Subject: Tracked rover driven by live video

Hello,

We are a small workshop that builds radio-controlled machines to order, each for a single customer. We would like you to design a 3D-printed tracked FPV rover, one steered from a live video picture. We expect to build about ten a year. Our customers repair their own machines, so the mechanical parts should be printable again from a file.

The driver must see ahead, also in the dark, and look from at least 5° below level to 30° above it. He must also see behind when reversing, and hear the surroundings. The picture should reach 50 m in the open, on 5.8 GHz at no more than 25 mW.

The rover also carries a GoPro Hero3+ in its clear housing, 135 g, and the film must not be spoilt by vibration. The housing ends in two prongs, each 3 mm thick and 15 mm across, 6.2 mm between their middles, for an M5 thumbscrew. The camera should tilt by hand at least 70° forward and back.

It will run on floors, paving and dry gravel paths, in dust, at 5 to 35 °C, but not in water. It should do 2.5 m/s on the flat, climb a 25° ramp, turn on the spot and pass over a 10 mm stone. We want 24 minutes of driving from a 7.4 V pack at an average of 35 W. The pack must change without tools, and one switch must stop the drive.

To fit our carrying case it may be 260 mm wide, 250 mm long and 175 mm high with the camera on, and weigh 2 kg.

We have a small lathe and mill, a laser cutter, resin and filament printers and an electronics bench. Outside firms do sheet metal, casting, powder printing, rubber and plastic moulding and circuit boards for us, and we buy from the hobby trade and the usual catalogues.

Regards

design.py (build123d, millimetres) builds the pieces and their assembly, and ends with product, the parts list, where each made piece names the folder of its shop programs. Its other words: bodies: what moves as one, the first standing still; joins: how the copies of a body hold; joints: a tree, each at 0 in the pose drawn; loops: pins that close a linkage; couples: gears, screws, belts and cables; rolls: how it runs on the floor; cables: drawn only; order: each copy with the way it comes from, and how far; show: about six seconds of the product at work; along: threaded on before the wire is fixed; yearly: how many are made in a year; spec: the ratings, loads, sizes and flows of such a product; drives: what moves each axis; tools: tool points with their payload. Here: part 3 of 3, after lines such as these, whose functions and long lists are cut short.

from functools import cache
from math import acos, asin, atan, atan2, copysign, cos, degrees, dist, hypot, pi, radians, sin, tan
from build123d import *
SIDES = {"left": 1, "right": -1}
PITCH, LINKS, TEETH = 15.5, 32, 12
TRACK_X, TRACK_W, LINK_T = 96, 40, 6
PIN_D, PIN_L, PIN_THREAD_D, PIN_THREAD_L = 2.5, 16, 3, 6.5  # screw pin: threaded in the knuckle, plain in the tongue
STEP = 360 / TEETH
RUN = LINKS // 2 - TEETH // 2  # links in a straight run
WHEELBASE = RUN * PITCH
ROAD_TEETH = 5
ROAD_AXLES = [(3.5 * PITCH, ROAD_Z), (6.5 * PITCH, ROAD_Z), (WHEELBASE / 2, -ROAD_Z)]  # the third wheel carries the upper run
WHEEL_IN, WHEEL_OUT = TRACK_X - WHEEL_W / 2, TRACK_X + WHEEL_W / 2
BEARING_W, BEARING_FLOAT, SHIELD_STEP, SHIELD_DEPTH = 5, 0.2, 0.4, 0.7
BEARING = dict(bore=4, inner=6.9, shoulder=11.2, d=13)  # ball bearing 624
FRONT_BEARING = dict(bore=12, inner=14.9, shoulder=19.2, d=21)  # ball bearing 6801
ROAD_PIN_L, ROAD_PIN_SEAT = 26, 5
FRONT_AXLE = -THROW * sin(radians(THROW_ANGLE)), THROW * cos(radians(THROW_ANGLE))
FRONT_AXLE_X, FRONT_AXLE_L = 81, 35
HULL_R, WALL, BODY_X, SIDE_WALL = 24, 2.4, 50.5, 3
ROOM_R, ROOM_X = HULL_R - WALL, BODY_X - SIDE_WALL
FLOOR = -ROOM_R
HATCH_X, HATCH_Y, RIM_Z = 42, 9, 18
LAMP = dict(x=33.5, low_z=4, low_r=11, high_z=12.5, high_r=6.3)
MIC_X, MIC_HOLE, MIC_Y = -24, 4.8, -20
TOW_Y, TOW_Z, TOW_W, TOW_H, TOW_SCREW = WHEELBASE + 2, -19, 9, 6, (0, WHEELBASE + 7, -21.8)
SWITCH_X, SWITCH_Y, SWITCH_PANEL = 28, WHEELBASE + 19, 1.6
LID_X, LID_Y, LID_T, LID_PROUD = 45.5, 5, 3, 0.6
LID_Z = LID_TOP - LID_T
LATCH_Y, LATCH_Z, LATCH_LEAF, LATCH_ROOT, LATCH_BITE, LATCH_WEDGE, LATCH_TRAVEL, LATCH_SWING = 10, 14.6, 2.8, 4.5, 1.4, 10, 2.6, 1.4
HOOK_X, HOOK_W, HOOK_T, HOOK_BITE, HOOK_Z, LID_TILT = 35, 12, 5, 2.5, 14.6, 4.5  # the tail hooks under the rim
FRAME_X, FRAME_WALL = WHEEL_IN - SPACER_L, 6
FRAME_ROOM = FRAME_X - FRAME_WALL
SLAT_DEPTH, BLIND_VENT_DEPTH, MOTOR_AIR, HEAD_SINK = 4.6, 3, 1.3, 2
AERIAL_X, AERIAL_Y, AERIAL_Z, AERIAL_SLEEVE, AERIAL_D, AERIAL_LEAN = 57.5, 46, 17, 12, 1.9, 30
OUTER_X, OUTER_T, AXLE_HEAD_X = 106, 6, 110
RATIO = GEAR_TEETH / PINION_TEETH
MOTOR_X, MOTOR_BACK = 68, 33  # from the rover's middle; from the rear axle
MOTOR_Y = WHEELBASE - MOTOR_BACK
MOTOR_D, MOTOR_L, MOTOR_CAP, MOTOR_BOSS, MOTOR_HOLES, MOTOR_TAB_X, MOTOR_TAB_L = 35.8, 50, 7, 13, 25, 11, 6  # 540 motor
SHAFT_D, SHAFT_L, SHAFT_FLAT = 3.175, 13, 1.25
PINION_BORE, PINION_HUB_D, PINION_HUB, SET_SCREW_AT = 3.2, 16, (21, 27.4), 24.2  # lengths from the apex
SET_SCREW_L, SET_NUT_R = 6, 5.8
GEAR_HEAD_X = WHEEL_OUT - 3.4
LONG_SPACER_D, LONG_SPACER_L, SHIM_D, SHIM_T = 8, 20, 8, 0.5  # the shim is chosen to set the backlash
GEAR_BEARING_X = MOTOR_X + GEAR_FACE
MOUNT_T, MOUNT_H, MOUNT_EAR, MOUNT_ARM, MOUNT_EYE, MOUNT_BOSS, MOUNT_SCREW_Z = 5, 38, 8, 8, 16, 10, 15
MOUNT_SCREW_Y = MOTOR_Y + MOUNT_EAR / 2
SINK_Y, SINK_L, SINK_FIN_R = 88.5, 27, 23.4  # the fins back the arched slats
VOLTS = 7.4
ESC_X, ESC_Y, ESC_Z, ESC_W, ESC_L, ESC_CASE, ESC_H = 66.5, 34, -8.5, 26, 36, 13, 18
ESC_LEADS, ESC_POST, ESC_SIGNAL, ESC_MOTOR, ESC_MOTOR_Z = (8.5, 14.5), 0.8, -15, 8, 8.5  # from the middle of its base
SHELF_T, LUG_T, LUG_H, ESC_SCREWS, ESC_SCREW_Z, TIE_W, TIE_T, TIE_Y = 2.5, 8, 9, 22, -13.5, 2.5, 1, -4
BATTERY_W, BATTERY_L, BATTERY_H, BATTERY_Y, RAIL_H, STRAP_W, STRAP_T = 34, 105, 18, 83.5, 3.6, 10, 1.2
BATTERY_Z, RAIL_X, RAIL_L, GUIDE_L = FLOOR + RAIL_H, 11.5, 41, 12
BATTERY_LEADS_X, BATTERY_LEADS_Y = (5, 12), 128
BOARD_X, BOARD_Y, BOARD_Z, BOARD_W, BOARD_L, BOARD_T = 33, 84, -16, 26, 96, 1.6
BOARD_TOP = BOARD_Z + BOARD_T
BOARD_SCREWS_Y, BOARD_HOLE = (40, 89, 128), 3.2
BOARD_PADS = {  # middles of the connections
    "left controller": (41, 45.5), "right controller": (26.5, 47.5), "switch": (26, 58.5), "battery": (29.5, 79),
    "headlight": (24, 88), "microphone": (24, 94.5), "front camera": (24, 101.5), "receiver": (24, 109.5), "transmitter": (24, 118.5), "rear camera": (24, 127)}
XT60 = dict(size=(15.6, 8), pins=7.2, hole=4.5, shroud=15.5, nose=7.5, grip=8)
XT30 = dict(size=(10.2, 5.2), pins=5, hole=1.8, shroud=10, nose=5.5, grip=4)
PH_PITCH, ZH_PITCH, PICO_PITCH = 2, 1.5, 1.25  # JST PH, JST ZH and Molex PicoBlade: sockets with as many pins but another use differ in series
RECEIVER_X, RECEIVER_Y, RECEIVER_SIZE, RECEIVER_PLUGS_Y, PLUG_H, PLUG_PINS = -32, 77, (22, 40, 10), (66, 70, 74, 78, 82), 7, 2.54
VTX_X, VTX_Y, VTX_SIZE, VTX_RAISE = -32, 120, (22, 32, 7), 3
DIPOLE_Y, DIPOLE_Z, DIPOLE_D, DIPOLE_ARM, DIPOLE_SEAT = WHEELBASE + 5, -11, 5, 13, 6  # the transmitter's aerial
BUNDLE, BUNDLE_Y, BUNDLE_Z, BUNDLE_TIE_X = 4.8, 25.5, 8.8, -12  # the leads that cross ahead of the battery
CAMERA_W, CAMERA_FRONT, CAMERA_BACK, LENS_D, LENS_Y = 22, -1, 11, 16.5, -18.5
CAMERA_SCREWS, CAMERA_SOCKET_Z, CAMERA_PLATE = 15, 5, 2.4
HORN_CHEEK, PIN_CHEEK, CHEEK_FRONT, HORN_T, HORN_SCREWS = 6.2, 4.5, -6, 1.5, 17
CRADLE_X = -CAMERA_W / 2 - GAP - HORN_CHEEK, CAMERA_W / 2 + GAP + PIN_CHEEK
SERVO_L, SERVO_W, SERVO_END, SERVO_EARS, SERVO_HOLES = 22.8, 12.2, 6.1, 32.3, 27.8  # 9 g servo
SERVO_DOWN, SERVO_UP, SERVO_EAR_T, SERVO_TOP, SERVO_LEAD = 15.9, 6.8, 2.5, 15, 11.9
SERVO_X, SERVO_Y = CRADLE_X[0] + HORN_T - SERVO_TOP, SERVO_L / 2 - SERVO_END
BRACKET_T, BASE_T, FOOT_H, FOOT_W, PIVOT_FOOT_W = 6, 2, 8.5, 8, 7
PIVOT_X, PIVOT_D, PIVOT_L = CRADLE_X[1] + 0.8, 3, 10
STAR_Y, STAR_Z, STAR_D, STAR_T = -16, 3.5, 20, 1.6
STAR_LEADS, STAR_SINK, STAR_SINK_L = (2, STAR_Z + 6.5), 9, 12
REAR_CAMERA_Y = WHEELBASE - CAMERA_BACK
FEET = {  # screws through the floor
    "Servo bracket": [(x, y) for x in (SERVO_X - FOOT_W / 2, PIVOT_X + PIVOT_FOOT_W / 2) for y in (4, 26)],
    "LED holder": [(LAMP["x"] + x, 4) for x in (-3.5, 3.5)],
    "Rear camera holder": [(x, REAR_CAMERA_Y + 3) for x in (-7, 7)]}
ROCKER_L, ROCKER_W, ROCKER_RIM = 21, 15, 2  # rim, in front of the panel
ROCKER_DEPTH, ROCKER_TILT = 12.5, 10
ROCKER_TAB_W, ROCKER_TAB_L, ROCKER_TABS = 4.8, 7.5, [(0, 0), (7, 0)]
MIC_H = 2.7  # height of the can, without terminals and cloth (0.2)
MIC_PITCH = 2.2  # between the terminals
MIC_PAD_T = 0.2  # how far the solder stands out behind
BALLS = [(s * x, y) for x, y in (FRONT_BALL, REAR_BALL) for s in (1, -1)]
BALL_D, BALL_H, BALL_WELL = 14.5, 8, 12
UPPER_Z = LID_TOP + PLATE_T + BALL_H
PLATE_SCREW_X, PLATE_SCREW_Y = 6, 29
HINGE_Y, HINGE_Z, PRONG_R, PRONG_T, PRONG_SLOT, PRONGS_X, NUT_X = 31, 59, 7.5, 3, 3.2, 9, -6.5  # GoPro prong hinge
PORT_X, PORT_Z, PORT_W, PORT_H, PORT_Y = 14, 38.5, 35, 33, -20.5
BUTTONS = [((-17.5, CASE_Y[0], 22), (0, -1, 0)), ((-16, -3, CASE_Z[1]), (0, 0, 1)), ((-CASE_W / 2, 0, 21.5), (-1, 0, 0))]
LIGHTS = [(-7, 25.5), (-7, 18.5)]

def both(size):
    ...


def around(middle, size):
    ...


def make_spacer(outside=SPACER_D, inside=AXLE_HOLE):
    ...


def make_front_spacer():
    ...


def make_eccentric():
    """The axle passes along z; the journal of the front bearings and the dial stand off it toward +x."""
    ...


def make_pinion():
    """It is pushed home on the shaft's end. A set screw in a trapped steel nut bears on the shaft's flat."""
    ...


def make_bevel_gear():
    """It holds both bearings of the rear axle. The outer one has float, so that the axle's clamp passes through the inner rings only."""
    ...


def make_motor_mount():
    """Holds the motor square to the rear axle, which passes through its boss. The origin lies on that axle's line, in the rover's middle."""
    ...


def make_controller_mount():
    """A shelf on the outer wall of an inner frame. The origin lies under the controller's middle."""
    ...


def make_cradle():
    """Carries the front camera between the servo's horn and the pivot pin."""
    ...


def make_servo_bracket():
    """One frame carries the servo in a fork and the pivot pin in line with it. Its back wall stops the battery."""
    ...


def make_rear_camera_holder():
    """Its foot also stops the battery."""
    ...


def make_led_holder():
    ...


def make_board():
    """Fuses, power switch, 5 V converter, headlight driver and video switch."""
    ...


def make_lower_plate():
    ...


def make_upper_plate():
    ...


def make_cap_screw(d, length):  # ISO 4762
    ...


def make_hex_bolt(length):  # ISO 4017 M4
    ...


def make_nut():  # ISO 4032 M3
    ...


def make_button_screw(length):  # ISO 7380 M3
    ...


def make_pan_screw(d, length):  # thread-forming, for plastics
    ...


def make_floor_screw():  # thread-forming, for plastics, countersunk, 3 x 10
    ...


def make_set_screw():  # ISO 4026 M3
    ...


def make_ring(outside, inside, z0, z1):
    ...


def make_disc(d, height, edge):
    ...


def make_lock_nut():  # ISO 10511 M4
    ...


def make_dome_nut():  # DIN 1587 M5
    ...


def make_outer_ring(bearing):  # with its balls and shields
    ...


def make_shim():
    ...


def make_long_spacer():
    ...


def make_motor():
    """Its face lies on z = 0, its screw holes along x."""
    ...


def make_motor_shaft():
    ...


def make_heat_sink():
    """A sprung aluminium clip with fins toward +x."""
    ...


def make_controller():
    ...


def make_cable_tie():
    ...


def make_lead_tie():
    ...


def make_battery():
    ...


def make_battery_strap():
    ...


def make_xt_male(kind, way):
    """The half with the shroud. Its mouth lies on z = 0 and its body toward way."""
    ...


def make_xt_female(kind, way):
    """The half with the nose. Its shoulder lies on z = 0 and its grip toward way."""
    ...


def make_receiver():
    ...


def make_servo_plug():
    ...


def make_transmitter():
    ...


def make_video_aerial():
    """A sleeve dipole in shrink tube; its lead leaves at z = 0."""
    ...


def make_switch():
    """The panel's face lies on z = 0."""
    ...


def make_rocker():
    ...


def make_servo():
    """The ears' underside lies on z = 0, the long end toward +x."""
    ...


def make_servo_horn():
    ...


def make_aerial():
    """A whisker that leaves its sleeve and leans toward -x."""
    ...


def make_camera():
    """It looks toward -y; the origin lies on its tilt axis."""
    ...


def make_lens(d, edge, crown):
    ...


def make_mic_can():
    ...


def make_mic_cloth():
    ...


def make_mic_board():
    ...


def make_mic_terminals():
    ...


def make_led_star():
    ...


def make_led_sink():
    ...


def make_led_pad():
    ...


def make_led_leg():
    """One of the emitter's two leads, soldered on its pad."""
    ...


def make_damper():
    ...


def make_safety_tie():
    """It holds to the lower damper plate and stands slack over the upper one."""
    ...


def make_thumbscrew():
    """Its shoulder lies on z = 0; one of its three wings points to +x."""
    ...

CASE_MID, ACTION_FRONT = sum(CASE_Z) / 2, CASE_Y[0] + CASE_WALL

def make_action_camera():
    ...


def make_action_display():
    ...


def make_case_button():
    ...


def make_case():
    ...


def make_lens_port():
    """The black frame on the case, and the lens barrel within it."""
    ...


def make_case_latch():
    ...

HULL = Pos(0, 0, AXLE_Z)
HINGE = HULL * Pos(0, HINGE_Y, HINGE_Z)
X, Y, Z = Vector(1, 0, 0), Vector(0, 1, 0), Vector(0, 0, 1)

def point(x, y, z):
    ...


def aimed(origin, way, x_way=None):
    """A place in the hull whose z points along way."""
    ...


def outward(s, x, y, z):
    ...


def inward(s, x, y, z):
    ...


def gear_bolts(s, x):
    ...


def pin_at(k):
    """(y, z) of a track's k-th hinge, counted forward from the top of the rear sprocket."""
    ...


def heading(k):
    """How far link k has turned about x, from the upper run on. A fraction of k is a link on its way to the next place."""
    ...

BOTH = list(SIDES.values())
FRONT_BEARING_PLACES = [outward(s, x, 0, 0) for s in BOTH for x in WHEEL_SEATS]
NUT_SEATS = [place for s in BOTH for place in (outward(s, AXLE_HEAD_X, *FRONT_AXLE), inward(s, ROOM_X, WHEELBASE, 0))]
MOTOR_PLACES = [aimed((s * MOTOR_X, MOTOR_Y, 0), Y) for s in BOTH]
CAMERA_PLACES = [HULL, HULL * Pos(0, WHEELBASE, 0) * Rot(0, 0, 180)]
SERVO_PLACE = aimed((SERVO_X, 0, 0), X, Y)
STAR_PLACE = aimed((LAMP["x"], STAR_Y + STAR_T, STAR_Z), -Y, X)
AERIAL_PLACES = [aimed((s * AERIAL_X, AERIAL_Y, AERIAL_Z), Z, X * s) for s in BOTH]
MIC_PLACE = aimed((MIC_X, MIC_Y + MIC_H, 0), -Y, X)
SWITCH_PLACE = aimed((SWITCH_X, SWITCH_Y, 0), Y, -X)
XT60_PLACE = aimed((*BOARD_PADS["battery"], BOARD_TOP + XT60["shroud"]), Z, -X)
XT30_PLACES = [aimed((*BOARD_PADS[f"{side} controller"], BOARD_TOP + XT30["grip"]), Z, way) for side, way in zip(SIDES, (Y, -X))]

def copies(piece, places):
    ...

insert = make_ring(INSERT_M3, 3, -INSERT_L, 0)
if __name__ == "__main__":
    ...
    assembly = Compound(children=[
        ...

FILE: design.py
        *copies(make_outer_ring(FRONT_BEARING), FRONT_BEARING_PLACES),  # Front outer ring
        *copies(make_spacer(), [outward(s, FRAME_X, y, z) for s in BOTH for y, z in ROAD_AXLES]),  # Spacer
        *copies(make_front_spacer(), [outward(s, FRAME_X, 0, 0) for s in BOTH]),  # Front spacer
        *copies(make_long_spacer(), [outward(s, GEAR_BEARING_X + BEARING_W, WHEELBASE, 0) for s in BOTH]),  # Long spacer
        *copies(make_shim(), [outward(s, GEAR_BEARING_X - SHIM_T, WHEELBASE, 0) for s in BOTH]),  # Gear shim
        *copies(make_eccentric(), [aimed((s * FRAME_X, *FRONT_AXLE), X * s, -Vector(0, *FRONT_AXLE)) for s in BOTH]),  # Eccentric
        *copies(make_disc(BEARING["bore"], ROAD_PIN_L, 0.4), [outward(s, FRAME_X - ROAD_PIN_SEAT, y, z) for s in BOTH for y, z in ROAD_AXLES]),  # Axle
        *copies(make_hex_bolt(FRONT_AXLE_L), [inward(s, FRONT_AXLE_X, *FRONT_AXLE) for s in BOTH]),  # Front axle
        *copies(make_cap_screw(4, 70), [outward(s, AXLE_HEAD_X, WHEELBASE, 0) for s in BOTH]),  # Rear axle
        *copies(make_ring(9, 4.3, 0, 0.8), NUT_SEATS),  # Axle washer
        *copies(make_lock_nut(), [p * Pos(0, 0, 0.8) for p in NUT_SEATS]),  # Axle nut
        *copies(make_bevel_gear(), [outward(s, MOTOR_X, WHEELBASE, 0) for s in BOTH]),  # Bevel gear
        *copies(insert, [p for s in BOTH for p in gear_bolts(s, WHEEL_IN)]),  # Gear insert
        *copies(make_cap_screw(3, 16), [p for s in BOTH for p in gear_bolts(s, GEAR_HEAD_X)]),  # Gear screw
        *copies(make_pinion(), [aimed((s * MOTOR_X, WHEELBASE, 0), -Y, X) for s in BOTH]),  # Pinion
        *copies(make_set_screw(), [aimed((s * MOTOR_X, WHEELBASE - SET_SCREW_AT, SHAFT_FLAT + SET_SCREW_L), Z) for s in BOTH]),  # Set screw
        *copies(make_nut(), [aimed((s * MOTOR_X, WHEELBASE - SET_SCREW_AT, SET_NUT_R), -Z, Y) for s in BOTH]),  # Set screw nut
        *copies(make_motor(), MOTOR_PLACES),  # Motor
        *copies(make_motor_shaft(), MOTOR_PLACES),  # Motor shaft
        *copies(make_heat_sink(), [aimed((s * MOTOR_X, SINK_Y, 0), Y) for s in BOTH]),  # Heat sink
        *copies(make_motor_mount(), [HULL * Pos(0, WHEELBASE, 0) * Rot(0, turn, 0) for turn in (0, 180)]),  # Motor mount
        *copies(make_button_screw(8), [aimed((s * MOTOR_X, MOTOR_Y + MOUNT_T, z), Y) for s in BOTH for z in both(MOTOR_HOLES / 2)]),  # Motor screw
        *copies(insert, [outward(s, FRAME_ROOM, MOUNT_SCREW_Y, z) for s in BOTH for z in both(MOUNT_SCREW_Z)]),  # Mount insert
        *copies(make_button_screw(10), [outward(s, FRAME_X - HEAD_SINK, MOUNT_SCREW_Y, z) for s in BOTH for z in both(MOUNT_SCREW_Z)]),  # Mount screw
        *copies(make_controller_mount(), [aimed((s * ESC_X, ESC_Y, ESC_Z), Z, X * s) for s in BOTH]),  # Controller mount
        *copies(make_pan_screw(3, 10), [outward(s, FRAME_X - HEAD_SINK, y, ESC_SCREW_Z) for s in BOTH for y in around(ESC_Y, ESC_SCREWS)]),  # Shelf screw
        *copies(make_controller(), [aimed((s * ESC_X, ESC_Y, ESC_Z), Z) for s in BOTH]),  # Speed controller
        *copies(make_cable_tie(), [aimed((s * ESC_X, ESC_Y + TIE_Y, ESC_Z), Z) for s in BOTH]),  # Cable tie
        aimed((0, BATTERY_Y, BATTERY_Z), Z) * make_battery(),  # Battery-1
        aimed((0, BATTERY_Y, BATTERY_Z), Z) * make_battery_strap(),  # Battery strap-1
        aimed((BOARD_X, BOARD_Y, BOARD_Z), Z) * make_board(),  # Distribution board-1
        *copies(make_pan_screw(3, 8), [aimed((BOARD_X, y, BOARD_TOP), Z) for y in BOARD_SCREWS_Y]),  # Board screw
        XT60_PLACE * make_xt_male(XT60, -1),  # Battery socket-1
        XT60_PLACE * make_xt_female(XT60, 1),  # Battery plug-1
        *copies(make_xt_female(XT30, -1), XT30_PLACES),  # Controller socket
        *copies(make_xt_male(XT30, 1), XT30_PLACES),  # Controller plug
        aimed((BUNDLE_TIE_X, BUNDLE_Y, BUNDLE_Z), Z, Y) * make_lead_tie(),  # Lead tie-1
        SWITCH_PLACE * make_switch(),  # Main switch-1
        SWITCH_PLACE * make_rocker(),  # Switch rocker-1
        aimed((RECEIVER_X, RECEIVER_Y, FLOOR), Z) * make_receiver(),  # Receiver-1
        *copies(make_servo_plug(), [aimed((RECEIVER_X, y, FLOOR + RECEIVER_SIZE[2]), Z) for y in RECEIVER_PLUGS_Y]),  # Receiver plug
        *copies(make_aerial(), AERIAL_PLACES),  # Aerial
        *copies(make_ring(AERIAL_D, 0.9, 0, AERIAL_SLEEVE), AERIAL_PLACES),  # Aerial sleeve
        aimed((VTX_X, VTX_Y, FLOOR + VTX_RAISE), Z) * make_transmitter(),  # Video transmitter-1
        aimed((VTX_X, DIPOLE_Y, DIPOLE_Z), Z) * make_video_aerial(),  # Video aerial-1
        MIC_PLACE * make_mic_can(),  # Microphone-1
        MIC_PLACE * make_mic_cloth(),  # Microphone cloth-1
        MIC_PLACE * make_mic_board(),  # Microphone board-1
        MIC_PLACE * make_mic_terminals(),  # Microphone terminals-1
        HULL * make_cradle(),  # Camera cradle-1
        HULL * make_servo_bracket(),  # Servo bracket-1
        HULL * make_rear_camera_holder(),  # Rear camera holder-1
        HULL * make_led_holder(),  # LED holder-1
        *copies(make_floor_screw(), [*[aimed((x, y, -HULL_R), -Z) for foot in FEET.values() for x, y in foot], aimed(TOW_SCREW, -Z)]),  # Floor screw
        SERVO_PLACE * make_servo(),  # Servo-1
        SERVO_PLACE * make_servo_horn(),  # Servo horn-1
        *copies(make_pan_screw(2, 8), [outward(1, SERVO_X + SERVO_EAR_T, y, 0) for y in around(SERVO_Y, SERVO_HOLES)]),  # Servo screw
        *copies(make_pan_screw(2, 6), [aimed((CRADLE_X[0], 0, z), -X) for z in both(HORN_SCREWS / 2)]),  # Horn screw
        inward(1, PIVOT_X + BRACKET_T - 0.5, 0, 0) * make_disc(PIVOT_D, PIVOT_L, 0.3),  # Pivot pin-1
        *copies(make_camera(), CAMERA_PLACES),  # Driving camera
        *copies(make_lens(LENS_D - 3, 1, 2), [p * Pos(0, LENS_Y + 2, 0) * Rot(90, 0, 0) for p in CAMERA_PLACES]),  # Driving lens
        *copies(make_cap_screw(2, 6), [p * Pos(x, CAMERA_BACK + CAMERA_PLATE, -CAMERA_SOCKET_Z) * Rot(-90, 0, 0) for p in CAMERA_PLACES for x in both(CAMERA_SCREWS / 2)]),  # Camera screw
        STAR_PLACE * make_led_star(),  # LED star-1
        STAR_PLACE * Pos(0, 0, STAR_T + 2.2) * make_lens(5.6, 0.4, 2.8),  # LED dome-1
        *copies(make_led_pad(), [STAR_PLACE * Pos(0, 0, STAR_T) * p for p in PolarLocations(7.2, 6).local_locations]),  # LED pad
        *copies(make_led_leg(), [STAR_PLACE * Pos(0, 0, STAR_T) * Rot(0, 0, turn) for turn in (60, 240)]),  # LED leg
        STAR_PLACE * make_led_sink(),  # LED heat sink-1
        HULL * make_lower_plate(),  # Lower plate-1
        HULL * make_upper_plate(),  # Upper plate-1
        *copies(make_pan_screw(3, 16), [aimed((x, PLATE_SCREW_Y, LATCH_Z), -Z) for x in both(PLATE_SCREW_X)]),  # Plate screw
        *copies(make_damper(), [aimed((x, y, UPPER_Z - BALL_H / 2), Z) for x, y in BALLS]),  # Damper ball
        HULL * Pos(0, HINGE_Y, 0) * make_safety_tie(),  # Safety tie-1
        aimed((PRONGS_X, HINGE_Y, HINGE_Z), X, -Z) * make_thumbscrew(),  # Thumbscrew-1
        aimed((NUT_X, HINGE_Y, HINGE_Z), -X) * make_dome_nut(),  # Dome nut-1
        HINGE * make_case(),  # Camera case-1
        HINGE * make_action_camera(),  # Action camera-1
        HINGE * make_action_display(),  # Camera display-1
        *copies(make_disc(5, 0.5, 0.1), [HINGE * Pos(x, ACTION_FRONT + 0.6, z) * Rot(90, 0, 0) for x, z in LIGHTS]),  # Camera light
        HINGE * make_lens_port(),  # Lens port-1
        HINGE * Pos(PORT_X, PORT_Y + 4, PORT_Z) * Rot(90, 0, 0) * make_lens(13.5, 1.5, 3.2),  # Action lens-1
        HINGE * make_case_latch(),  # Case latch-1
        *copies(make_case_button(), [HINGE * Plane(origin=start, z_dir=way).location for start, way in BUTTONS]),  # Case button
    ])


# ---------------------------------------------------------------- product

GREY, BLACK, BLUE = "#565c68 plastic", "#232427 plastic", "#1228c8 rubber"


def made(name, finish, material="PETG"):
    return {name: {"folder": name.lower().replace(" ", "_"), "material": material, "finish": finish}}


def unit(bought, **parts):
    """The pieces of one bought thing: name=(material, finish, grams)."""
    return {name.replace("_", " "): {"bought": bought, "material": material, "finish": finish, "grams": grams} for name, (material, finish, grams) in parts.items()}

def thread(male, d, pitch, start, end):
    return {"male": male, "d": d, "pitch": pitch, "from": list(start), "to": list(end)}


pieces = {}
for name in ("Body", "Front cover", "Rear cover", "Lid", "Latch bar", "Tow plug", "Left inner frame", "Right inner frame",
             "Left outer frame", "Right outer frame", "Lower plate", "Upper plate"):
    pieces |= made(name, GREY)
for name in ("Link", "Rear sprocket", "Front sprocket", "Road wheel", "Spacer", "Front spacer", "Eccentric", "Controller mount",
             "Camera cradle", "Servo bracket", "Rear camera holder"):
    pieces |= made(name, BLACK)
pieces |= made("LED holder", BLACK, "ABS") | made("Motor mount", BLACK, "ABS")
pieces |= made("Pinion", "white plastic", "PA12") | made("Bevel gear", "white plastic", "PA12")
pieces |= made("Tread", BLUE, "rubber NR")
pieces |= made("Distribution board", "green plastic", "FR4")
pieces |= {name: {"bought": standard} for name, standard in {
    "Magnet": "MAGNET 6x2", "Frame insert": "INSERT M3x6", "Gear insert": "INSERT M3x6", "Mount insert": "INSERT M3x6", "Pillar insert": "INSERT M3x4",
    "Frame screw": "ISO4762 M3x12", "Gear screw": "ISO4762 M3x16", "Motor screw": "ISO7380 M3x8", "Camera screw": "ISO4762 M2x6",
    "Mount screw": "ISO7380 M3x10", "Pillar screw": "ISO4762 M3x25", "Set screw": "ISO4026 M3x6", "Set screw nut": "ISO4032 M3",
    "Axle": "ISO2338 4x26", "Front axle": "ISO4017 M4x35", "Rear axle": "ISO4762 M4x70", "Axle washer": "ISO7089 M4", "Axle nut": "ISO10511 M4",
    "Inner ring": "BEARING 624", "Outer ring": "BEARING 624", "Front inner ring": "BEARING 6801", "Front outer ring": "BEARING 6801",
    "Pivot pin": "ISO2338 3x10", "Dome nut": "DIN1587 M5"}.items()}
pieces["Dome nut"]["finish"] = "chrome"
# The front axles are drawn to 0.4 N m and the rear ones to 0.25, each on top of its lock nut's running torque.
# The pinions' set screws go a quarter turn past touching the flat, and no further. The wheels' pins are h8, and slide in their bearings.
pieces |= unit("screw pin 2.5 x 16, socket head, thread-forming M3 under the head, plain polished shank", Track_screw=("stainless steel", "steel", 0.95))
pieces |= unit("aluminium round spacer M4 x 20, plain, outside 8", Long_spacer=("aluminium", "aluminium", 1.9))
pieces |= unit("shim ring 4 x 8 x 0.5, steel, DIN 988", Gear_shim=("steel", "steel", 0.15))
pieces |= unit("thread-forming countersunk screw for plastics 3x10", Floor_screw=("steel", "zinc steel", 0.45))
for name, (d, length, grams) in {"Shelf screw": (3, 10, 0.65), "Board screw": (3, 8, 0.55), "Plate screw": (3, 16, 0.85), "Servo screw": (2, 8, 0.22), "Horn screw": (2, 6, 0.18)}.items():
    pieces |= unit(f"thread-forming pan head screw for plastics {d}x{length}", **{name: ("steel", "zinc steel", grams)})
    pieces[name]["threads"] = [thread(True, d, -0.45 * d, (0, 0, 0), (0, 0, -length))]
pieces |= unit("brushed DC motor 540, 80 turns, 7.4 V 18 W, 5500 rpm, 10 A stalled", Motor=("steel", "zinc steel", 156), Motor_shaft=("steel", "steel", 4))
pieces |= unit("clip-on heat sink for a 540 motor", Heat_sink=("aluminium", "#1f8c96 paint", 6))
pieces |= unit("reversible brushed speed controller 40 A, 2S, without BEC, with cut-off at 6.8 V and stall protection", Speed_controller=("plastic", "black plastic", 28))
pieces |= unit("cable tie 2.5 x 160, nylon, 80 N", Cable_tie=("pa66", "red plastic", 0.3))
pieces |= unit("cable tie 2.5 x 60, nylon, 80 N", Lead_tie=("pa66", "black plastic", 0.15))
pieces |= unit("lithium polymer battery 2S 7.4 V 2200 mAh 25C with protection and balancing board and thermistor", Battery=("lithium polymer", "#e0b818 plastic", 125))
pieces |= unit("hook-and-loop battery strap 10 x 150", Battery_strap=("webbing", "#8c1c24 fabric", 1))
pieces |= unit("XT60 board connector, male, 30 A", Battery_socket=("pa66", "yellow plastic", 3))
pieces |= unit("XT60 lead plug, female, 30 A", Battery_plug=("pa66", "yellow plastic", 3))
pieces |= unit("XT30 board connector, female, 15 A", Controller_socket=("pa66", "yellow plastic", 1))
pieces |= unit("XT30 lead plug, male, 15 A", Controller_plug=("pa66", "yellow plastic", 1))
pieces |= unit("rectangular rocker switch 21 x 15, cut-out 19.2 x 13, 1-pole, 10 A", Main_switch=("pa66", "black plastic", 3), Switch_rocker=("pa66", "red plastic", 1))
pieces |= unit("radio receiver 2.4 GHz, 6 channels, each a servo or an on/off output, 5 V", Receiver=("plastic", "black plastic", 12))
pieces |= unit("servo lead plug, 3 pins at 2.54", Receiver_plug=("pa66", "black plastic", 0.4))
pieces |= unit("receiver aerial 2.4 GHz, whisker with sleeve", Aerial=("copper wire in ptfe", "light grey plastic", 0.06), Aerial_sleeve=("polyolefin", "black plastic", 0.03))
pieces |= unit("video transmitter 5.8 GHz 25 mW, 5 V, 1 W, with a 40 dB preamplifier at its sound input", Video_transmitter=("aluminium", "blue paint", 8))
pieces |= unit("video aerial 5.8 GHz, sleeve dipole with a U.FL lead", Video_aerial=("brass in shrink tube", "black plastic", 1))
pieces |= unit("electret microphone capsule 6 x 2.7, solder pads, -42 dB", Microphone=("aluminium", "aluminium", 0.16), Microphone_cloth=("polyester cloth", "black", 0.001),
               Microphone_board=("glass epoxy board", "green", 0.084), Microphone_terminals=("tinned copper", "tin", 0.004))
pieces |= unit("hobby servo micro 9 g, 5 V, 0.15 N m", Servo=("plastic", "#2a48b0 plastic", 8.3), Servo_horn=("pom", "white plastic", 0.7))
pieces |= unit("FPV camera 22 x 22 with M12 lens, 5 V 0.6 W", Driving_camera=("plastic", "black plastic", 11), Driving_lens=("glass", "#1c1838 plastic", 0.6))
pieces |= unit("white LED 1 W 350 mA on a 20 mm star", LED_star=("aluminium", "black paint", 1.6), LED_dome=("silicone", "clear", 0.05), LED_pad=("tin", "#e6dccd paint", 0.02),
               LED_leg=("tin", "tin", 0.02))
pieces |= unit("stick-on heat sink 9 x 9 x 12", LED_heat_sink=("aluminium", "aluminium", 1.3))
pieces |= unit("gimbal damper ball 14.5 mm", Damper_ball=("rubber", "#5d6468 rubber", 1.2))
pieces |= unit("cable tie 2.5 x 100, nylon, 80 N", Safety_tie=("pa66", "black plastic", 0.25))
pieces |= unit("action camera thumbscrew M5", Thumbscrew=("steel in plastic", "black plastic", 7))
pieces |= unit("GoPro Hero3+ action camera in its housing, with its own battery",
               Action_camera=("plastic", "#b9b6b0 paint", 72), Camera_display=("glass", "#667f68 plastic", 0.2), Camera_light=("plastic", "#98a4b0 plastic", 0.01),
               Camera_case=("PC", "clear", 35), Lens_port=("plastic", "black plastic", 13), Action_lens=("glass", "#301018 plastic", 0.8),
               Case_latch=("plastic", "black plastic", 6), Case_button=("stainless steel", "steel", 2.6))
pieces["Track screw"]["threads"] = [thread(True, PIN_THREAD_D, -0.5, (0, 0, 0), (0, 0, -PIN_THREAD_L))]
pieces["Floor screw"]["threads"] = [thread(True, 3, -1.35, (0, 0, -1.4), (0, 0, -10))]
pieces["Thumbscrew"]["threads"] = [thread(True, 5, 0.8, (0, 0, -14), (0, 0, -21))]
pieces["Motor"]["threads"] = [thread(False, 3, 0.5, (x, 0, 0), (x, 0, -4.5)) for x in both(MOTOR_HOLES / 2)]
pieces["Driving camera"]["threads"] = [thread(False, 2, 0.4, (x, CAMERA_BACK, -CAMERA_SOCKET_Z), (x, CAMERA_BACK - 5, -CAMERA_SOCKET_Z)) for x in both(CAMERA_SCREWS / 2)]
for name in ("Cable tie", "Lead tie", "Safety tie", "Battery strap", "Heat sink"):
    pieces[name]["flexible"] = True

ACTION_CAMERA = ["Camera case-1", "Action camera-1", "Camera display-1", "Camera light-1", "Camera light-2", "Lens port-1", "Action lens-1",
                 "Case latch-1", "Case button-1", "Case button-2", "Case button-3"]
HEADLIGHT = ["LED star-1", "LED dome-1", "LED leg-1", "LED leg-2", *[f"LED pad-{k}" for k in range(1, 7)]]


def named(piece, *numbers):
    return [f"{piece}-{k}" for k in numbers]


def share(piece, side, count):
    """The copies of a piece that belong to side 0 or 1."""
    return named(piece, *range(side * count + 1, (side + 1) * count + 1))


def put(what, way, travel=30, **more):
    return {"put": [what] if isinstance(what, str) else what, "from": list(way), "travel": travel, **more}


def lead_in(what, *moves):
    """A way in of several straight moves, given from the place outward."""
    return {"put": [what] if isinstance(what, str) else what, "path": [list(move) for move in moves]}


def group(name, first, *steps):
    return {"group": name, "steps": [{"put": [first] if isinstance(first, str) else first}, *steps]}


def hinge(name, on, at, axis=X, **more):
    return {"name": name, "type": "hinge", "on": on, "moves": name, "at": at, "axis": list(axis), **more}


def away(k):
    """The way out of the track's loop from link k."""
    return Vector(0, -sin(radians(heading(k))), cos(radians(heading(k))))


def bend(k):
    return heading(k) - heading(k - 1)


bodies = {"hull": ["Body-1"]}
joints, loops, couples, drives, joins, wheels = [], [], [], [], [], []
order = [{"put": ["Body-1"]}]
STALL = 0.47  # N m at a sprocket
SEATED = LINKS // 2 + RUN - 1  # the link whose barrel lies in the rear sprocket's lowest seat

for i, (side, s) in enumerate(SIDES.items()):
    n, out = i + 1, X * s
    frame, outer_frame = (f"{side.capitalize()} {which} frame-1" for which in ("inner", "outer"))
    drive, motor = f"{side} drive", f"{side} motor"
    gear, sprocket = f"Bevel gear-{n}", f"Rear sprocket-{n}"
    bearings = [[f"Inner ring-{k}", f"Outer ring-{k}"] for k in range(8 * i + 1, 8 * n + 1)]
    front_bearings = [[f"Front inner ring-{k}", f"Front outer ring-{k}"] for k in (2 * n - 1, 2 * n)]
    idlers = [(f"{side} front sprocket", f"Front sprocket-{n}", (0, 0), front_bearings)]
    idlers += [(f"{side} road wheel {k}", wheel, axle, bearings[2 * k:2 * k + 2]) for k, (wheel, axle) in enumerate(zip(share("Road wheel", i, 3), ROAD_AXLES), 1)]
    links, treads, screws = share("Link", i, LINKS), share("Tread", i, LINKS), share("Track screw", i, 2 * LINKS)
    washers, nuts = share("Axle washer", i, 2), share("Axle nut", i, 2)

    # motor, bevel pair and rear sprocket
    bodies[drive] = [sprocket, gear, *[ring for _, ring in bearings[:2]], *share("Gear insert", i, 3), *share("Gear screw", i, 3)]
    bodies[motor] = [f"Motor shaft-{n}", f"Pinion-{n}", f"Set screw-{n}", f"Set screw nut-{n}"]
    joints += [hinge(drive, "hull", point(s * TRACK_X, WHEELBASE, 0)), hinge(motor, "hull", point(s * MOTOR_X, MOTOR_Y, 0), Y)]
    couples.append({"follows": motor, "drive": drive, "ratio": s * RATIO, "between": [f"Pinion-{n}", gear]})
    drives.append({"joint": drive, "by": [f"Motor-{n}", f"Motor shaft-{n}"], "rated": 0.11, "peak": STALL, "speed": 8250})
    joins += [[ring, gear, "press"] for _, ring in bearings[:2]] + [[pin, frame, "glue"] for pin in share("Axle", i, 3)]
    joins += [[f"Heat sink-{n}", f"Motor-{n}", "clamp"], [f"Aerial sleeve-{n}", frame, "glue"],
              [f"Cable tie-{n}", f"Speed controller-{n}", "tie"], [f"Cable tie-{n}", f"Controller mount-{n}", "tie"]]
    for inserts, holder in ((share("Frame insert", i, 3), "Body-1"), (share("Gear insert", i, 3), gear),
                            (share("Mount insert", i, 2), f"Motor mount-{n}"), (share("Pillar insert", i, 3), frame)):
        joins += [[copy, holder, "press"] for copy in inserts]  # knurled inserts, melted in with a soldering iron

    for name, wheel, (y, z), pair in idlers:
        bodies[name] = [wheel, *[ring for _, ring in pair]]
        joints.append(hinge(name, "hull", point(s * TRACK_X, y, z)))
        joins += [[ring, wheel, "press"] for _, ring in pair]
        couples.append({"follows": name, "drive": drive, "ratio": TEETH / ROAD_TEETH if z else 1, "between": [wheel, sprocket], "belt": links[SEATED]})
        order.append(group(name, wheel, put(pair[0], -out, 12), put(pair[1], out, 12)))

    # the chain of links starts in a seat of the rear sprocket and closes on itself
    link_body = lambda k: f"{side} link {k % LINKS + 1}"
    for k in range(SEATED, SEATED + LINKS):
        at = k % LINKS
        bodies[link_body(k)] = [links[at], treads[at], *screws[2 * at:2 * at + 2]]
        joins.append([treads[at], links[at], "glue"])
        if k == SEATED:
            joints.append(hinge(link_body(k), drive, point(s * TRACK_X, *pin_at(k + 1)), range=[-STEP / 2, STEP / 2], limp=True))
        else:
            joints.append(hinge(link_body(k), link_body(k - 1), point(s * TRACK_X, *pin_at(k)), range=[-4 - bend(k), 40 - bend(k)], limp=True))
    loops.append({"between": [link_body(SEATED - 1), link_body(SEATED)], "at": point(s * TRACK_X, *pin_at(SEATED)), "axis": [1, 0, 0]})
    wheels.append([drive, *[treads[k % LINKS] for k in range(SEATED - 1, LINKS + 2)]])

    # each side is built on the bench, where a driver reaches both edges of its track; each link is pinned as soon as it is laid
    track = []
    for k in range(LINKS + 1):
        if k < LINKS:
            order.append(group(link_body(k), links[k], put(treads[k], away(k), 10)))
            track.append(put(f"@{link_body(k)}", away(k), 15))
        if k:
            track += [put(screws[2 * (k % LINKS) + e], X * (1 - 2 * e), 20) for e in (0, 1)]
    order += [
        group(f"{side} gear", gear, put(share("Gear insert", i, 3), out, 25), put(bearings[0], -out, 12), put(f"Long spacer-{n}", out), put(bearings[1], out, 12)),
        group(f"{side} mount", f"Motor mount-{n}", put(share("Mount insert", i, 2), out, 12), put(f"Gear shim-{n}", out, 15)),
        group(f"{side} pinion", f"Pinion-{n}", put(f"Set screw nut-{n}", -Y, 10)),
        group(f"{side} motor", [f"Motor-{n}", f"Motor shaft-{n}"], put(f"@{side} mount", Y, 20), put(share("Motor screw", i, 2), Y, 50),
              lead_in(f"@{side} pinion", Y * 7.7, out * 40), put(f"Set screw-{n}", Z, 25)),
        group(f"{side} controller", f"Controller mount-{n}", put(f"Speed controller-{n}", Z), {"put": [f"Cable tie-{n}"], "in_place": "tied"}),
        group(f"{side} tensioner", f"Eccentric-{n}", put(f"@{side} front sprocket", -out, 20), put(f"Front spacer-{n}", -out, 12)),
        group(f"{side} side", frame, put(share("Pillar insert", i, 3), out, 12), put(share("Axle", i, 3), out), put(f"Front axle-{n}", -out, 70),
              put(f"@{side} gear", -out, 60), put(f"@{side} motor", -out, 45), put(share("Mount screw", i, 2), out),
              put(f"Heat sink-{n}", -out, 40, turn={"at": point(s * MOTOR_X, SINK_Y, 0), "axis": [0, 1, 0], "angle": -90 * s}),
              put(f"@{side} controller", -out, 40), put(share("Shelf screw", i, 2), out),
              put(sprocket, out), put(share("Gear screw", i, 3), out, 40),
              put(share("Spacer", i, 3), out), *[put(f"@{name}", out) for name, *_ in idlers[1:]], put(f"@{side} tensioner", out),
              put(outer_frame, out), put([*share("Pillar screw", i, 3), f"Rear axle-{n}"], out, 80), put(washers[0], out, 12), put(nuts[0], out, 12), *track),
        put(share("Frame insert", i, 3), out, 12),
        put(f"@{side} side", out, 20),
        put(share("Frame screw", i, 3), out, 75),
        lead_in(washers[1], -out * 16, Y * 6.5, Z * 50),
        lead_in(nuts[1], -out * 14, Y * 6.5, Z * 50)]

bodies |= {"camera tilt": ["Camera cradle-1", "Servo horn-1", "Driving camera-1", "Driving lens-1", *named("Horn screw", 1, 2), *named("Camera screw", 1, 2)],
           "action camera": ACTION_CAMERA, "main switch": ["Switch rocker-1"]}
joints += [hinge("camera tilt", "hull", point(0, 0, 0), -X, range=[-10, 35]),
           hinge("action camera", "hull", point(0, HINGE_Y, HINGE_Z), range=[-90, 80], holds_by=["Camera case-1", "Upper plate-1"]),
           hinge("main switch", "hull", point(SWITCH_X, SWITCH_Y + ROCKER_RIM / 2, 0), Z, range=[0, 2 * ROCKER_TILT], holds_by=["Switch rocker-1", "Main switch-1"])]
drives.append({"joint": "camera tilt", "by": ["Servo-1", "Servo horn-1"], "rated": 0.05, "peak": 0.15, "speed": 500})
for k, holder in enumerate(("Body-1", "Front cover-1", "Body-1", "Rear cover-1")):
    joins += [[magnet, holder, "glue"] for magnet in share("Magnet", k, 2)]
joins += [[f"Magnet-{k}", f"Magnet-{k + 2}", "magnet"] for k in (1, 2, 5, 6)]
joins += [[ball, plate, "snap"] for ball in share("Damper ball", 0, 4) for plate in ("Lower plate-1", "Upper plate-1")]  # the upper plate floats on them
joins += [[plug, socket, "press"] for plug, socket in [  # plugs held by their sprung contacts
    *[(plug, "Receiver-1") for plug in share("Receiver plug", 0, len(RECEIVER_PLUGS_Y))], ("Battery plug-1", "Battery socket-1"), *[(f"Controller plug-{n}", f"Controller socket-{n}") for n in (1, 2)]]]
joins += [[socket, "Distribution board-1", "solder"] for socket in ("Battery socket-1", "Controller socket-1", "Controller socket-2")]
joins += [["Receiver-1", "Body-1", "glue"], ["Video transmitter-1", "Body-1", "glue"], ["LED heat sink-1", "LED star-1", "glue"]]  # with double-sided tape
joins += [["Latch bar-1", "Body-1", "snap"], ["Main switch-1", "Body-1", "snap"], ["Pivot pin-1", "Servo bracket-1", "glue"],
          ["Dome nut-1", "Upper plate-1", "press"], ["Video aerial-1", "Body-1", "glue"],
          ["Microphone-1", "Body-1", "glue"], ["LED star-1", "LED holder-1", "glue"],
          ["Driving lens-1", "Driving camera-1", "glue"], ["Driving lens-2", "Driving camera-2", "glue"], ["Action lens-1", "Lens port-1", "glue"],
          ["Battery strap-1", "Battery-1", "tie"], ["Battery strap-1", "Body-1", "tie"],
          ["Safety tie-1", "Lower plate-1", "tie"]]

order += [
    put(named("Magnet", 1, 2), -Y, 40), put(named("Magnet", 5, 6), Y, 40),
    lead_in(["Microphone-1", "Microphone cloth-1", "Microphone board-1", "Microphone terminals-1"], Y * 8, Z * 50),
    put(["Main switch-1", "Switch rocker-1"], Y, 40), put("Tow plug-1", Y, 35), put("Floor screw-9", -Z),
    # the holders are finished on the bench, come down through the hatch and slide along the floor to their stops
    group("headlight", "LED holder-1", put(HEADLIGHT, -Y, 10), put("LED heat sink-1", Y, 20)),
    lead_in("@headlight", Y * 24.5, (-3, 6, 10), Z * 50), put(named("Floor screw", 5, 6), -Z),
    group("tilt head", ["Servo-1", "Servo horn-1"], put("Camera cradle-1", X, 10), put(named("Horn screw", 1, 2), -X, 45),
          put("Servo bracket-1", -Z), put(named("Servo screw", 1, 2), X, 60), put("Pivot pin-1", X, 15),
          put(["Driving camera-1", "Driving lens-1"], -Y), put(named("Camera screw", 1, 2), Y)),
    lead_in("@tilt head", Y * 28, X * 5.3, Z * 55), put(named("Floor screw", 1, 2, 3, 4), -Z),
    group("rear camera", "Rear camera holder-1", put(["Driving camera-2", "Driving lens-2"], Y), put(named("Camera screw", 3, 4), -Y)),
    lead_in("@rear camera", Y * -28, Z * 55), put(named("Floor screw", 7, 8), -Z),
    group("board", "Distribution board-1", put(["Battery socket-1", *named("Controller socket", 1, 2)], Z, 20)),
    lead_in("@board", Z * 5, X * -8, Z * 50), put(named("Board screw", 1, 2, 3), Z, 60),
    lead_in(["Receiver-1", "Video transmitter-1"], Z * 10, X * 4, Z * 50), put("Video aerial-1", Z, 45),
    *[put([f"Aerial-{n}", f"Aerial sleeve-{n}"], Z, 40) for n in (1, 2)],
    put(share("Receiver plug", 0, len(RECEIVER_PLUGS_Y)), Z, 60), lead_in(named("Controller plug", 1, 2), Z * 7, X * -3, Z * 40), {"put": ["Lead tie-1"], "in_place": "tied"},
    put("Battery-1", Z, 60), {"put": ["Battery strap-1"], "in_place": "tied"}, put("Battery plug-1", Z, 50),
    group("front cover", "Front cover-1", put(named("Magnet", 3, 4), Y, 10)), put("@front cover", -Y, 45),
    group("rear cover", "Rear cover-1", put(named("Magnet", 7, 8), -Y, 10)), put("@rear cover", Y, 45),
    group("upper plate", "Upper plate-1", put("Dome nut-1", -X, 40)),
    group("mount", "Lower plate-1", put(share("Damper ball", 0, 4), Z, 20), put("@upper plate", Z, 20), {"put": ["Safety tie-1"], "in_place": "tied"}),
    group("lid", "Lid-1", put("Latch bar-1", -Z, 15), put("@mount", Z, 15), put(named("Plate screw", 1, 2), -Z)),
    lead_in("@lid", Y * -3.5, Z * 40) | {"turn": {"at": point(0, WHEELBASE - LID_Y, LID_Z), "axis": [1, 0, 0], "angle": -LID_TILT}},
    put(ACTION_CAMERA, Z), put("Thumbscrew-1", X, 50)]


def driven(pitches):
    """All joints of both tracks, when they have run so many pitches forward."""
    pose = {}
    for side in SIDES:
        pose[f"{side} drive"] = STEP * pitches
        pose[f"{side} link {SEATED + 1}"] = heading(SEATED + pitches) - heading(SEATED) - STEP * pitches
        pose |= {f"{side} link {k + 1}": bend(k + pitches) - bend(k) for k in range(LINKS) if k != SEATED}
    return {"move": {joint: round(value, 3) for joint, value in pose.items()}, "seconds": 0.1, "steady": True}


forward = [driven(k / 3) for k in range(3 * TEETH // 2 + 1)]  # half a turn of the sprockets
show = [{"light": True, "seconds": 0.3}, *forward[1:], {"move": {"camera tilt": 35}, "seconds": 0.7}, {"move": {"camera tilt": -10, "action camera": 20}, "seconds": 0.8},
        *forward[-2::-1], {"move": {"camera tilt": 0, "action camera": 0}, "seconds": 0.6}]


def stations(d, corners, on="hull"):
    """Points along straight runs, each corner rounded to 3.3 diameters."""
    corners = [Vector(corner) for corner in corners]
    ways = [(b - a).normalized() for a, b in zip(corners, corners[1:])]
    marks = [(corners[0], ways[0])]
    for corner, u, v in zip(corners[1:], ways, ways[1:]):
        back = 3.3 * d * tan(radians(u.get_angle(v)) / 2)
        marks += [(corner - u * back, u), (corner + v * back, v)]
    marks.append((corners[-1], ways[-1]))
    marks = [here for here, there in zip(marks, marks[1:]) if (there[0] - here[0]).length > 0.5] + marks[-1:]
    return [[on, point(*at), list(way)] for at, way in marks]


def lead(d, colour, *corners, then=()):
    return {"d": d, "finish": f"{colour} rubber", "through": [*stations(d, corners), *then]}


def riser(name, z, beside=0):
    """The way up from a socket on the board."""
    x, y = BOARD_PADS[name]
    return (x, y + beside, BOARD_TOP), (x, y + beside, z)


def along_lane(name, z, pole, pitch):
    """From a socket on the board into the lane between board and battery."""
    return *riser(name, z, pole * pitch / 2), (LANE_X - pole * PAIR, BOARD_PADS[name][1] - 4 + pole, z)


def to_plug(k, z, beside=0):
    """The way down into a plug of the receiver."""
    return (RECEIVER_X + beside, RECEIVER_PLUGS_Y[k], z), (RECEIVER_X + beside, RECEIVER_PLUGS_Y[k], FLOOR + RECEIVER_SIZE[2] + PLUG_H)


# Rails
#   7.4 V, 21 A peak: battery, XT60 plug, 20 A fuse and the board's power transistor, then an XT30 plug for each controller
#   the main switch is the stop: it works that transistor by two thin leads, which cuts the drives and disables the converter
#   5 V, 2 A: the board's converter, fed from the battery through a diode, a 2 A resettable fuse and a reservoir, for receiver, servo and headlight; it holds 5 V down to 5.8 V at the battery
#   video 5 V, 0.5 A: from that rail through a coil and a capacitor, for cameras, transmitter and microphone
#   every socket that gives a supply to a unit has it on pin 1 and its return on pin 2
#   switch: JST PH, 2 pins; headlight, cameras and receiver: JST ZH, 2, 3 and 4 pins; microphone and transmitter: PicoBlade, 2 and 4 pins
# Loads and signals
#   each motor, 10 A stalled: its 40 A controller, by two 18 AWG silicone leads; the controller takes its pulses from the receiver by a flat lead
#   tilt servo, 0.7 A stalled: pulses and 5 V from the receiver by a flat lead
#   headlight, 0.35 A: the board's current sink, switched by an on/off output of the receiver, by two leads
#   front and rear camera: the board's video switch, set by another such output, by a three-core lead each; microphone: the board's bias resistor, by two leads
#   video transmitter: 5 V, video and the capsule's sound, which it amplifies, from the board by a four-core lead; a coaxial lead to its aerial in the tail
#   receiver: 5 V and the light's output by a flat lead on pins 1 to 3 of its socket, the cameras' output by a single lead on pin 4, and a coaxial lead to each aerial
# The leads pass round the battery, which lifts straight out. Their small plugs at the board, the cameras and the transmitter aren't drawn
BATTERY_D, POWER_D, VIDEO_D, SIGNAL_D, THIN_D, PAIR = 2.8, 2.3, 1.5, 1.2, 0.9, 0.55
LANE_X, OUTER_LANE_X, RIGHT_LANE_X, REAR_LANE_Y = 19.8, 44, -22.5, 138.3
LOW, MIC_ROW, SIGNAL_ROW, POWER_ROW, ARCH, TOP = 3, BUNDLE_Z - 1.9, BUNDLE_Z - 0.7, BUNDLE_Z + 1.2, 13.6, 21.2  # heights at which the leads run or turn
RECEIVER_ROW, DIPOLE_ROW = POWER_ROW + SIGNAL_D, FLOOR + VTX_RAISE + 2
ESC_TOP, XT60_TOP, XT30_TOP = ESC_Z + ESC_CASE, *[BOARD_TOP + kind["shroud"] + kind["grip"] for kind in (XT60, XT30)]
POLES = {"red": 1, "black": -1}
cables = []
for (colour, pole), x, (tab, _) in zip(POLES.items(), BATTERY_LEADS_X, ROCKER_TABS):
    pin = BOARD_PADS["battery"][0] - pole * XT60["pins"] / 2, BOARD_PADS["battery"][1]
    left = BOARD_PADS["left controller"][0], BOARD_PADS["left controller"][1] + pole * XT30["pins"] / 2
    right = BOARD_PADS["right controller"][0] - pole * XT30["pins"] / 2, BOARD_PADS["right controller"][1]
    post_y, row_y, lane_x = ESC_Y + ESC_LEADS[pole > 0], BUNDLE_Y + pole * (POWER_D + 0.1) / 2, LANE_X - pole * PAIR
    star, mic_x = (LAMP["x"] - pole * STAR_LEADS[0], STAR_LEADS[1]), MIC_X - pole * MIC_PITCH / 2
    cables += [
        lead(BATTERY_D, colour, (x, BATTERY_LEADS_Y, BATTERY_Z + BATTERY_H), (x, BATTERY_LEADS_Y, ARCH), (pin[0], 107, ARCH), (*pin, TOP), (*pin, XT60_TOP)),
        lead(THIN_D, "red", *riser("switch", LOW - pole, pole * PH_PITCH / 2), (OUTER_LANE_X, BOARD_PADS["switch"][1] + pole * PH_PITCH / 2, LOW - pole),
             (OUTER_LANE_X, 122, LOW - pole), (SWITCH_X - tab, 144, -pole), (SWITCH_X - tab, SWITCH_Y - ROCKER_DEPTH - ROCKER_TAB_L, -pole)),
        lead(POWER_D, colour, (*left, XT30_TOP), (*left, ARCH), (ESC_X, post_y, ARCH), (ESC_X, post_y, ESC_TOP + ESC_POST)),
        lead(POWER_D, colour, (*right, XT30_TOP), (*right, POWER_ROW), (right[0], row_y, POWER_ROW), (pole - 34, row_y, POWER_ROW),
             (-ESC_X, post_y, ARCH + 0.4), (-ESC_X, post_y, ESC_TOP + ESC_POST)),
        lead(THIN_D, colour, *along_lane("headlight", -6, pole, ZH_PITCH), (lane_x, 34, -6), (star[0], 14 - pole, star[1]),
             (star[0], STAR_Y + STAR_T, star[1])),  # from here it passes a notch of the star to its pad
        lead(THIN_D, colour, *along_lane("microphone", MIC_ROW, pole, PICO_PITCH), (lane_x, BUNDLE_Y + pole * PAIR, MIC_ROW), (mic_x, BUNDLE_Y + pole * PAIR, MIC_ROW),
             (mic_x, -13, MIC_ROW + 2), (mic_x, -13, 0), (mic_x, MIC_Y + MIC_H + MIC_PAD_T, 0))]
    for s in BOTH:
        cables.append({"d": POWER_D, "finish": "yellow rubber" if pole > 0 else "blue rubber", "through": [
            ["hull", point(s * (ESC_X + pole * ESC_MOTOR), ESC_Y + ESC_L / 2, ESC_Z + ESC_MOTOR_Z), [0, 1, 0]],
            ["hull", point(s * (MOTOR_X + pole * MOTOR_TAB_X), MOTOR_Y - MOTOR_L - MOTOR_TAB_L, 0), [0, 1, 0]]]})
for colour, core in (("brown", -1), ("red", 0), ("orange", 1)):
    x = SERVO_X - SERVO_LEAD + core * THIN_D
    cables.append(lead(THIN_D, colour, (x, -SERVO_END, 0), (x, -11.5, 0), (x, -11.5, SIGNAL_ROW), (x, 50, SIGNAL_ROW), *to_plug(0, SIGNAL_ROW, core * PLUG_PINS)))
signal_y, coax = ESC_Y + ESC_SIGNAL, [(RECEIVER_X + x, RECEIVER_Y - RECEIVER_SIZE[1] / 2, FLOOR + 5) for x in (5, -5)]
vtx_socket, (rear_x, _) = (VTX_X, VTX_Y - VTX_SIZE[1] / 2 + 2), BOARD_PADS["rear camera"]
cables += [
    lead(SIGNAL_D, "white", (ESC_X, signal_y, ESC_TOP), (ESC_X, signal_y, POWER_ROW), (BODY_X, signal_y, SIGNAL_ROW), (38, BUNDLE_Y - 0.7, SIGNAL_ROW),
         (RIGHT_LANE_X, BUNDLE_Y - 0.7, SIGNAL_ROW), (RIGHT_LANE_X, RECEIVER_PLUGS_Y[2], LOW), *to_plug(2, LOW)),
    lead(SIGNAL_D, "white", (-ESC_X, signal_y, ESC_TOP), (-ESC_X, signal_y, POWER_ROW), (-ROOM_X, signal_y, SIGNAL_ROW), (-45, 34, LOW),
         (-HATCH_X, RECEIVER_PLUGS_Y[1], LOW), *to_plug(1, LOW)),
    lead(THIN_D, "grey", coax[0], (coax[0][0], AERIAL_Y, FLOOR + 5), (-LANE_X, 42, SIGNAL_ROW), (-LANE_X, BUNDLE_Y + 0.7, SIGNAL_ROW), (40, BUNDLE_Y + 0.7, SIGNAL_ROW),
         (AERIAL_X, AERIAL_Y, SIGNAL_ROW), (AERIAL_X, AERIAL_Y, AERIAL_Z)),
    lead(THIN_D, "grey", coax[1], (coax[1][0], AERIAL_Y, FLOOR + 5), (coax[1][0], AERIAL_Y, MIC_ROW), (-AERIAL_X, AERIAL_Y, MIC_ROW), (-AERIAL_X, AERIAL_Y, AERIAL_Z)),
    lead(SIGNAL_D, "white", *riser("receiver", RECEIVER_ROW, -ZH_PITCH / 2), (rear_x, REAR_LANE_Y, RECEIVER_ROW), (RIGHT_LANE_X, REAR_LANE_Y, RECEIVER_ROW),
         (RIGHT_LANE_X, 92, LOW + 2), *to_plug(3, LOW + 2)),
    lead(THIN_D, "yellow", *riser("receiver", POWER_ROW, 1.5 * ZH_PITCH), (rear_x, REAR_LANE_Y, POWER_ROW), (RIGHT_LANE_X, REAR_LANE_Y, POWER_ROW),
         (RIGHT_LANE_X - 2, 98, LOW), *to_plug(4, LOW)),
    lead(VIDEO_D, "black", *riser("transmitter", SIGNAL_ROW), (rear_x, REAR_LANE_Y, SIGNAL_ROW), (VTX_X, REAR_LANE_Y, SIGNAL_ROW), (*vtx_socket, LOW), (*vtx_socket, FLOOR + VTX_RAISE + VTX_SIZE[2])),
    lead(VIDEO_D, "black", *riser("rear camera", CAMERA_SOCKET_Z), (rear_x, REAR_LANE_Y, CAMERA_SOCKET_Z), (0, REAR_LANE_Y, CAMERA_SOCKET_Z), (0, REAR_CAMERA_Y, CAMERA_SOCKET_Z)),
    lead(VIDEO_D, "black", *riser("front camera", 0), (LANE_X, 95, 0), (LANE_X, 38, 0),  # from here a slack bow follows the tilt
         then=stations(VIDEO_D, [(5, 19, CAMERA_SOCKET_Z), (0, 19, CAMERA_SOCKET_Z), (0, CAMERA_BACK, CAMERA_SOCKET_Z)], "camera tilt")),
    lead(SIGNAL_D, "black", (VTX_X, VTX_Y + VTX_SIZE[1] / 2 + 3, DIPOLE_ROW), (VTX_X, DIPOLE_Y, DIPOLE_ROW), (VTX_X, DIPOLE_Y, DIPOLE_Z))]

product = {
    "name": "3D-printed tracked FPV rover",
    "yearly": 10,
    "pieces": pieces,
    "bodies": bodies,
    "joins": joins,
    "joints": joints,
    "loops": loops,
    "couples": couples,
    "drives": drives,
    "rolls": {"along": [0, -1, 0], "wheels": wheels, "driven_by": "left drive"},  # both tracks drive, and their difference steers
    "tools": [{"on": "Upper plate-1", "at": point(0, HINGE_Y, HINGE_Z), "payload_kg": 0.135}],
    "cables": cables,
    "order": order,
    "show": show,
    "spec": {"grams": 1700,
             "size": [232, 227, 155], "volts": VOLTS, "watts": 35, "run_hours": 0.4,
             "loads": [{"joint": f"{side} drive", "newton_metres": STALL} for side in SIDES]},
}
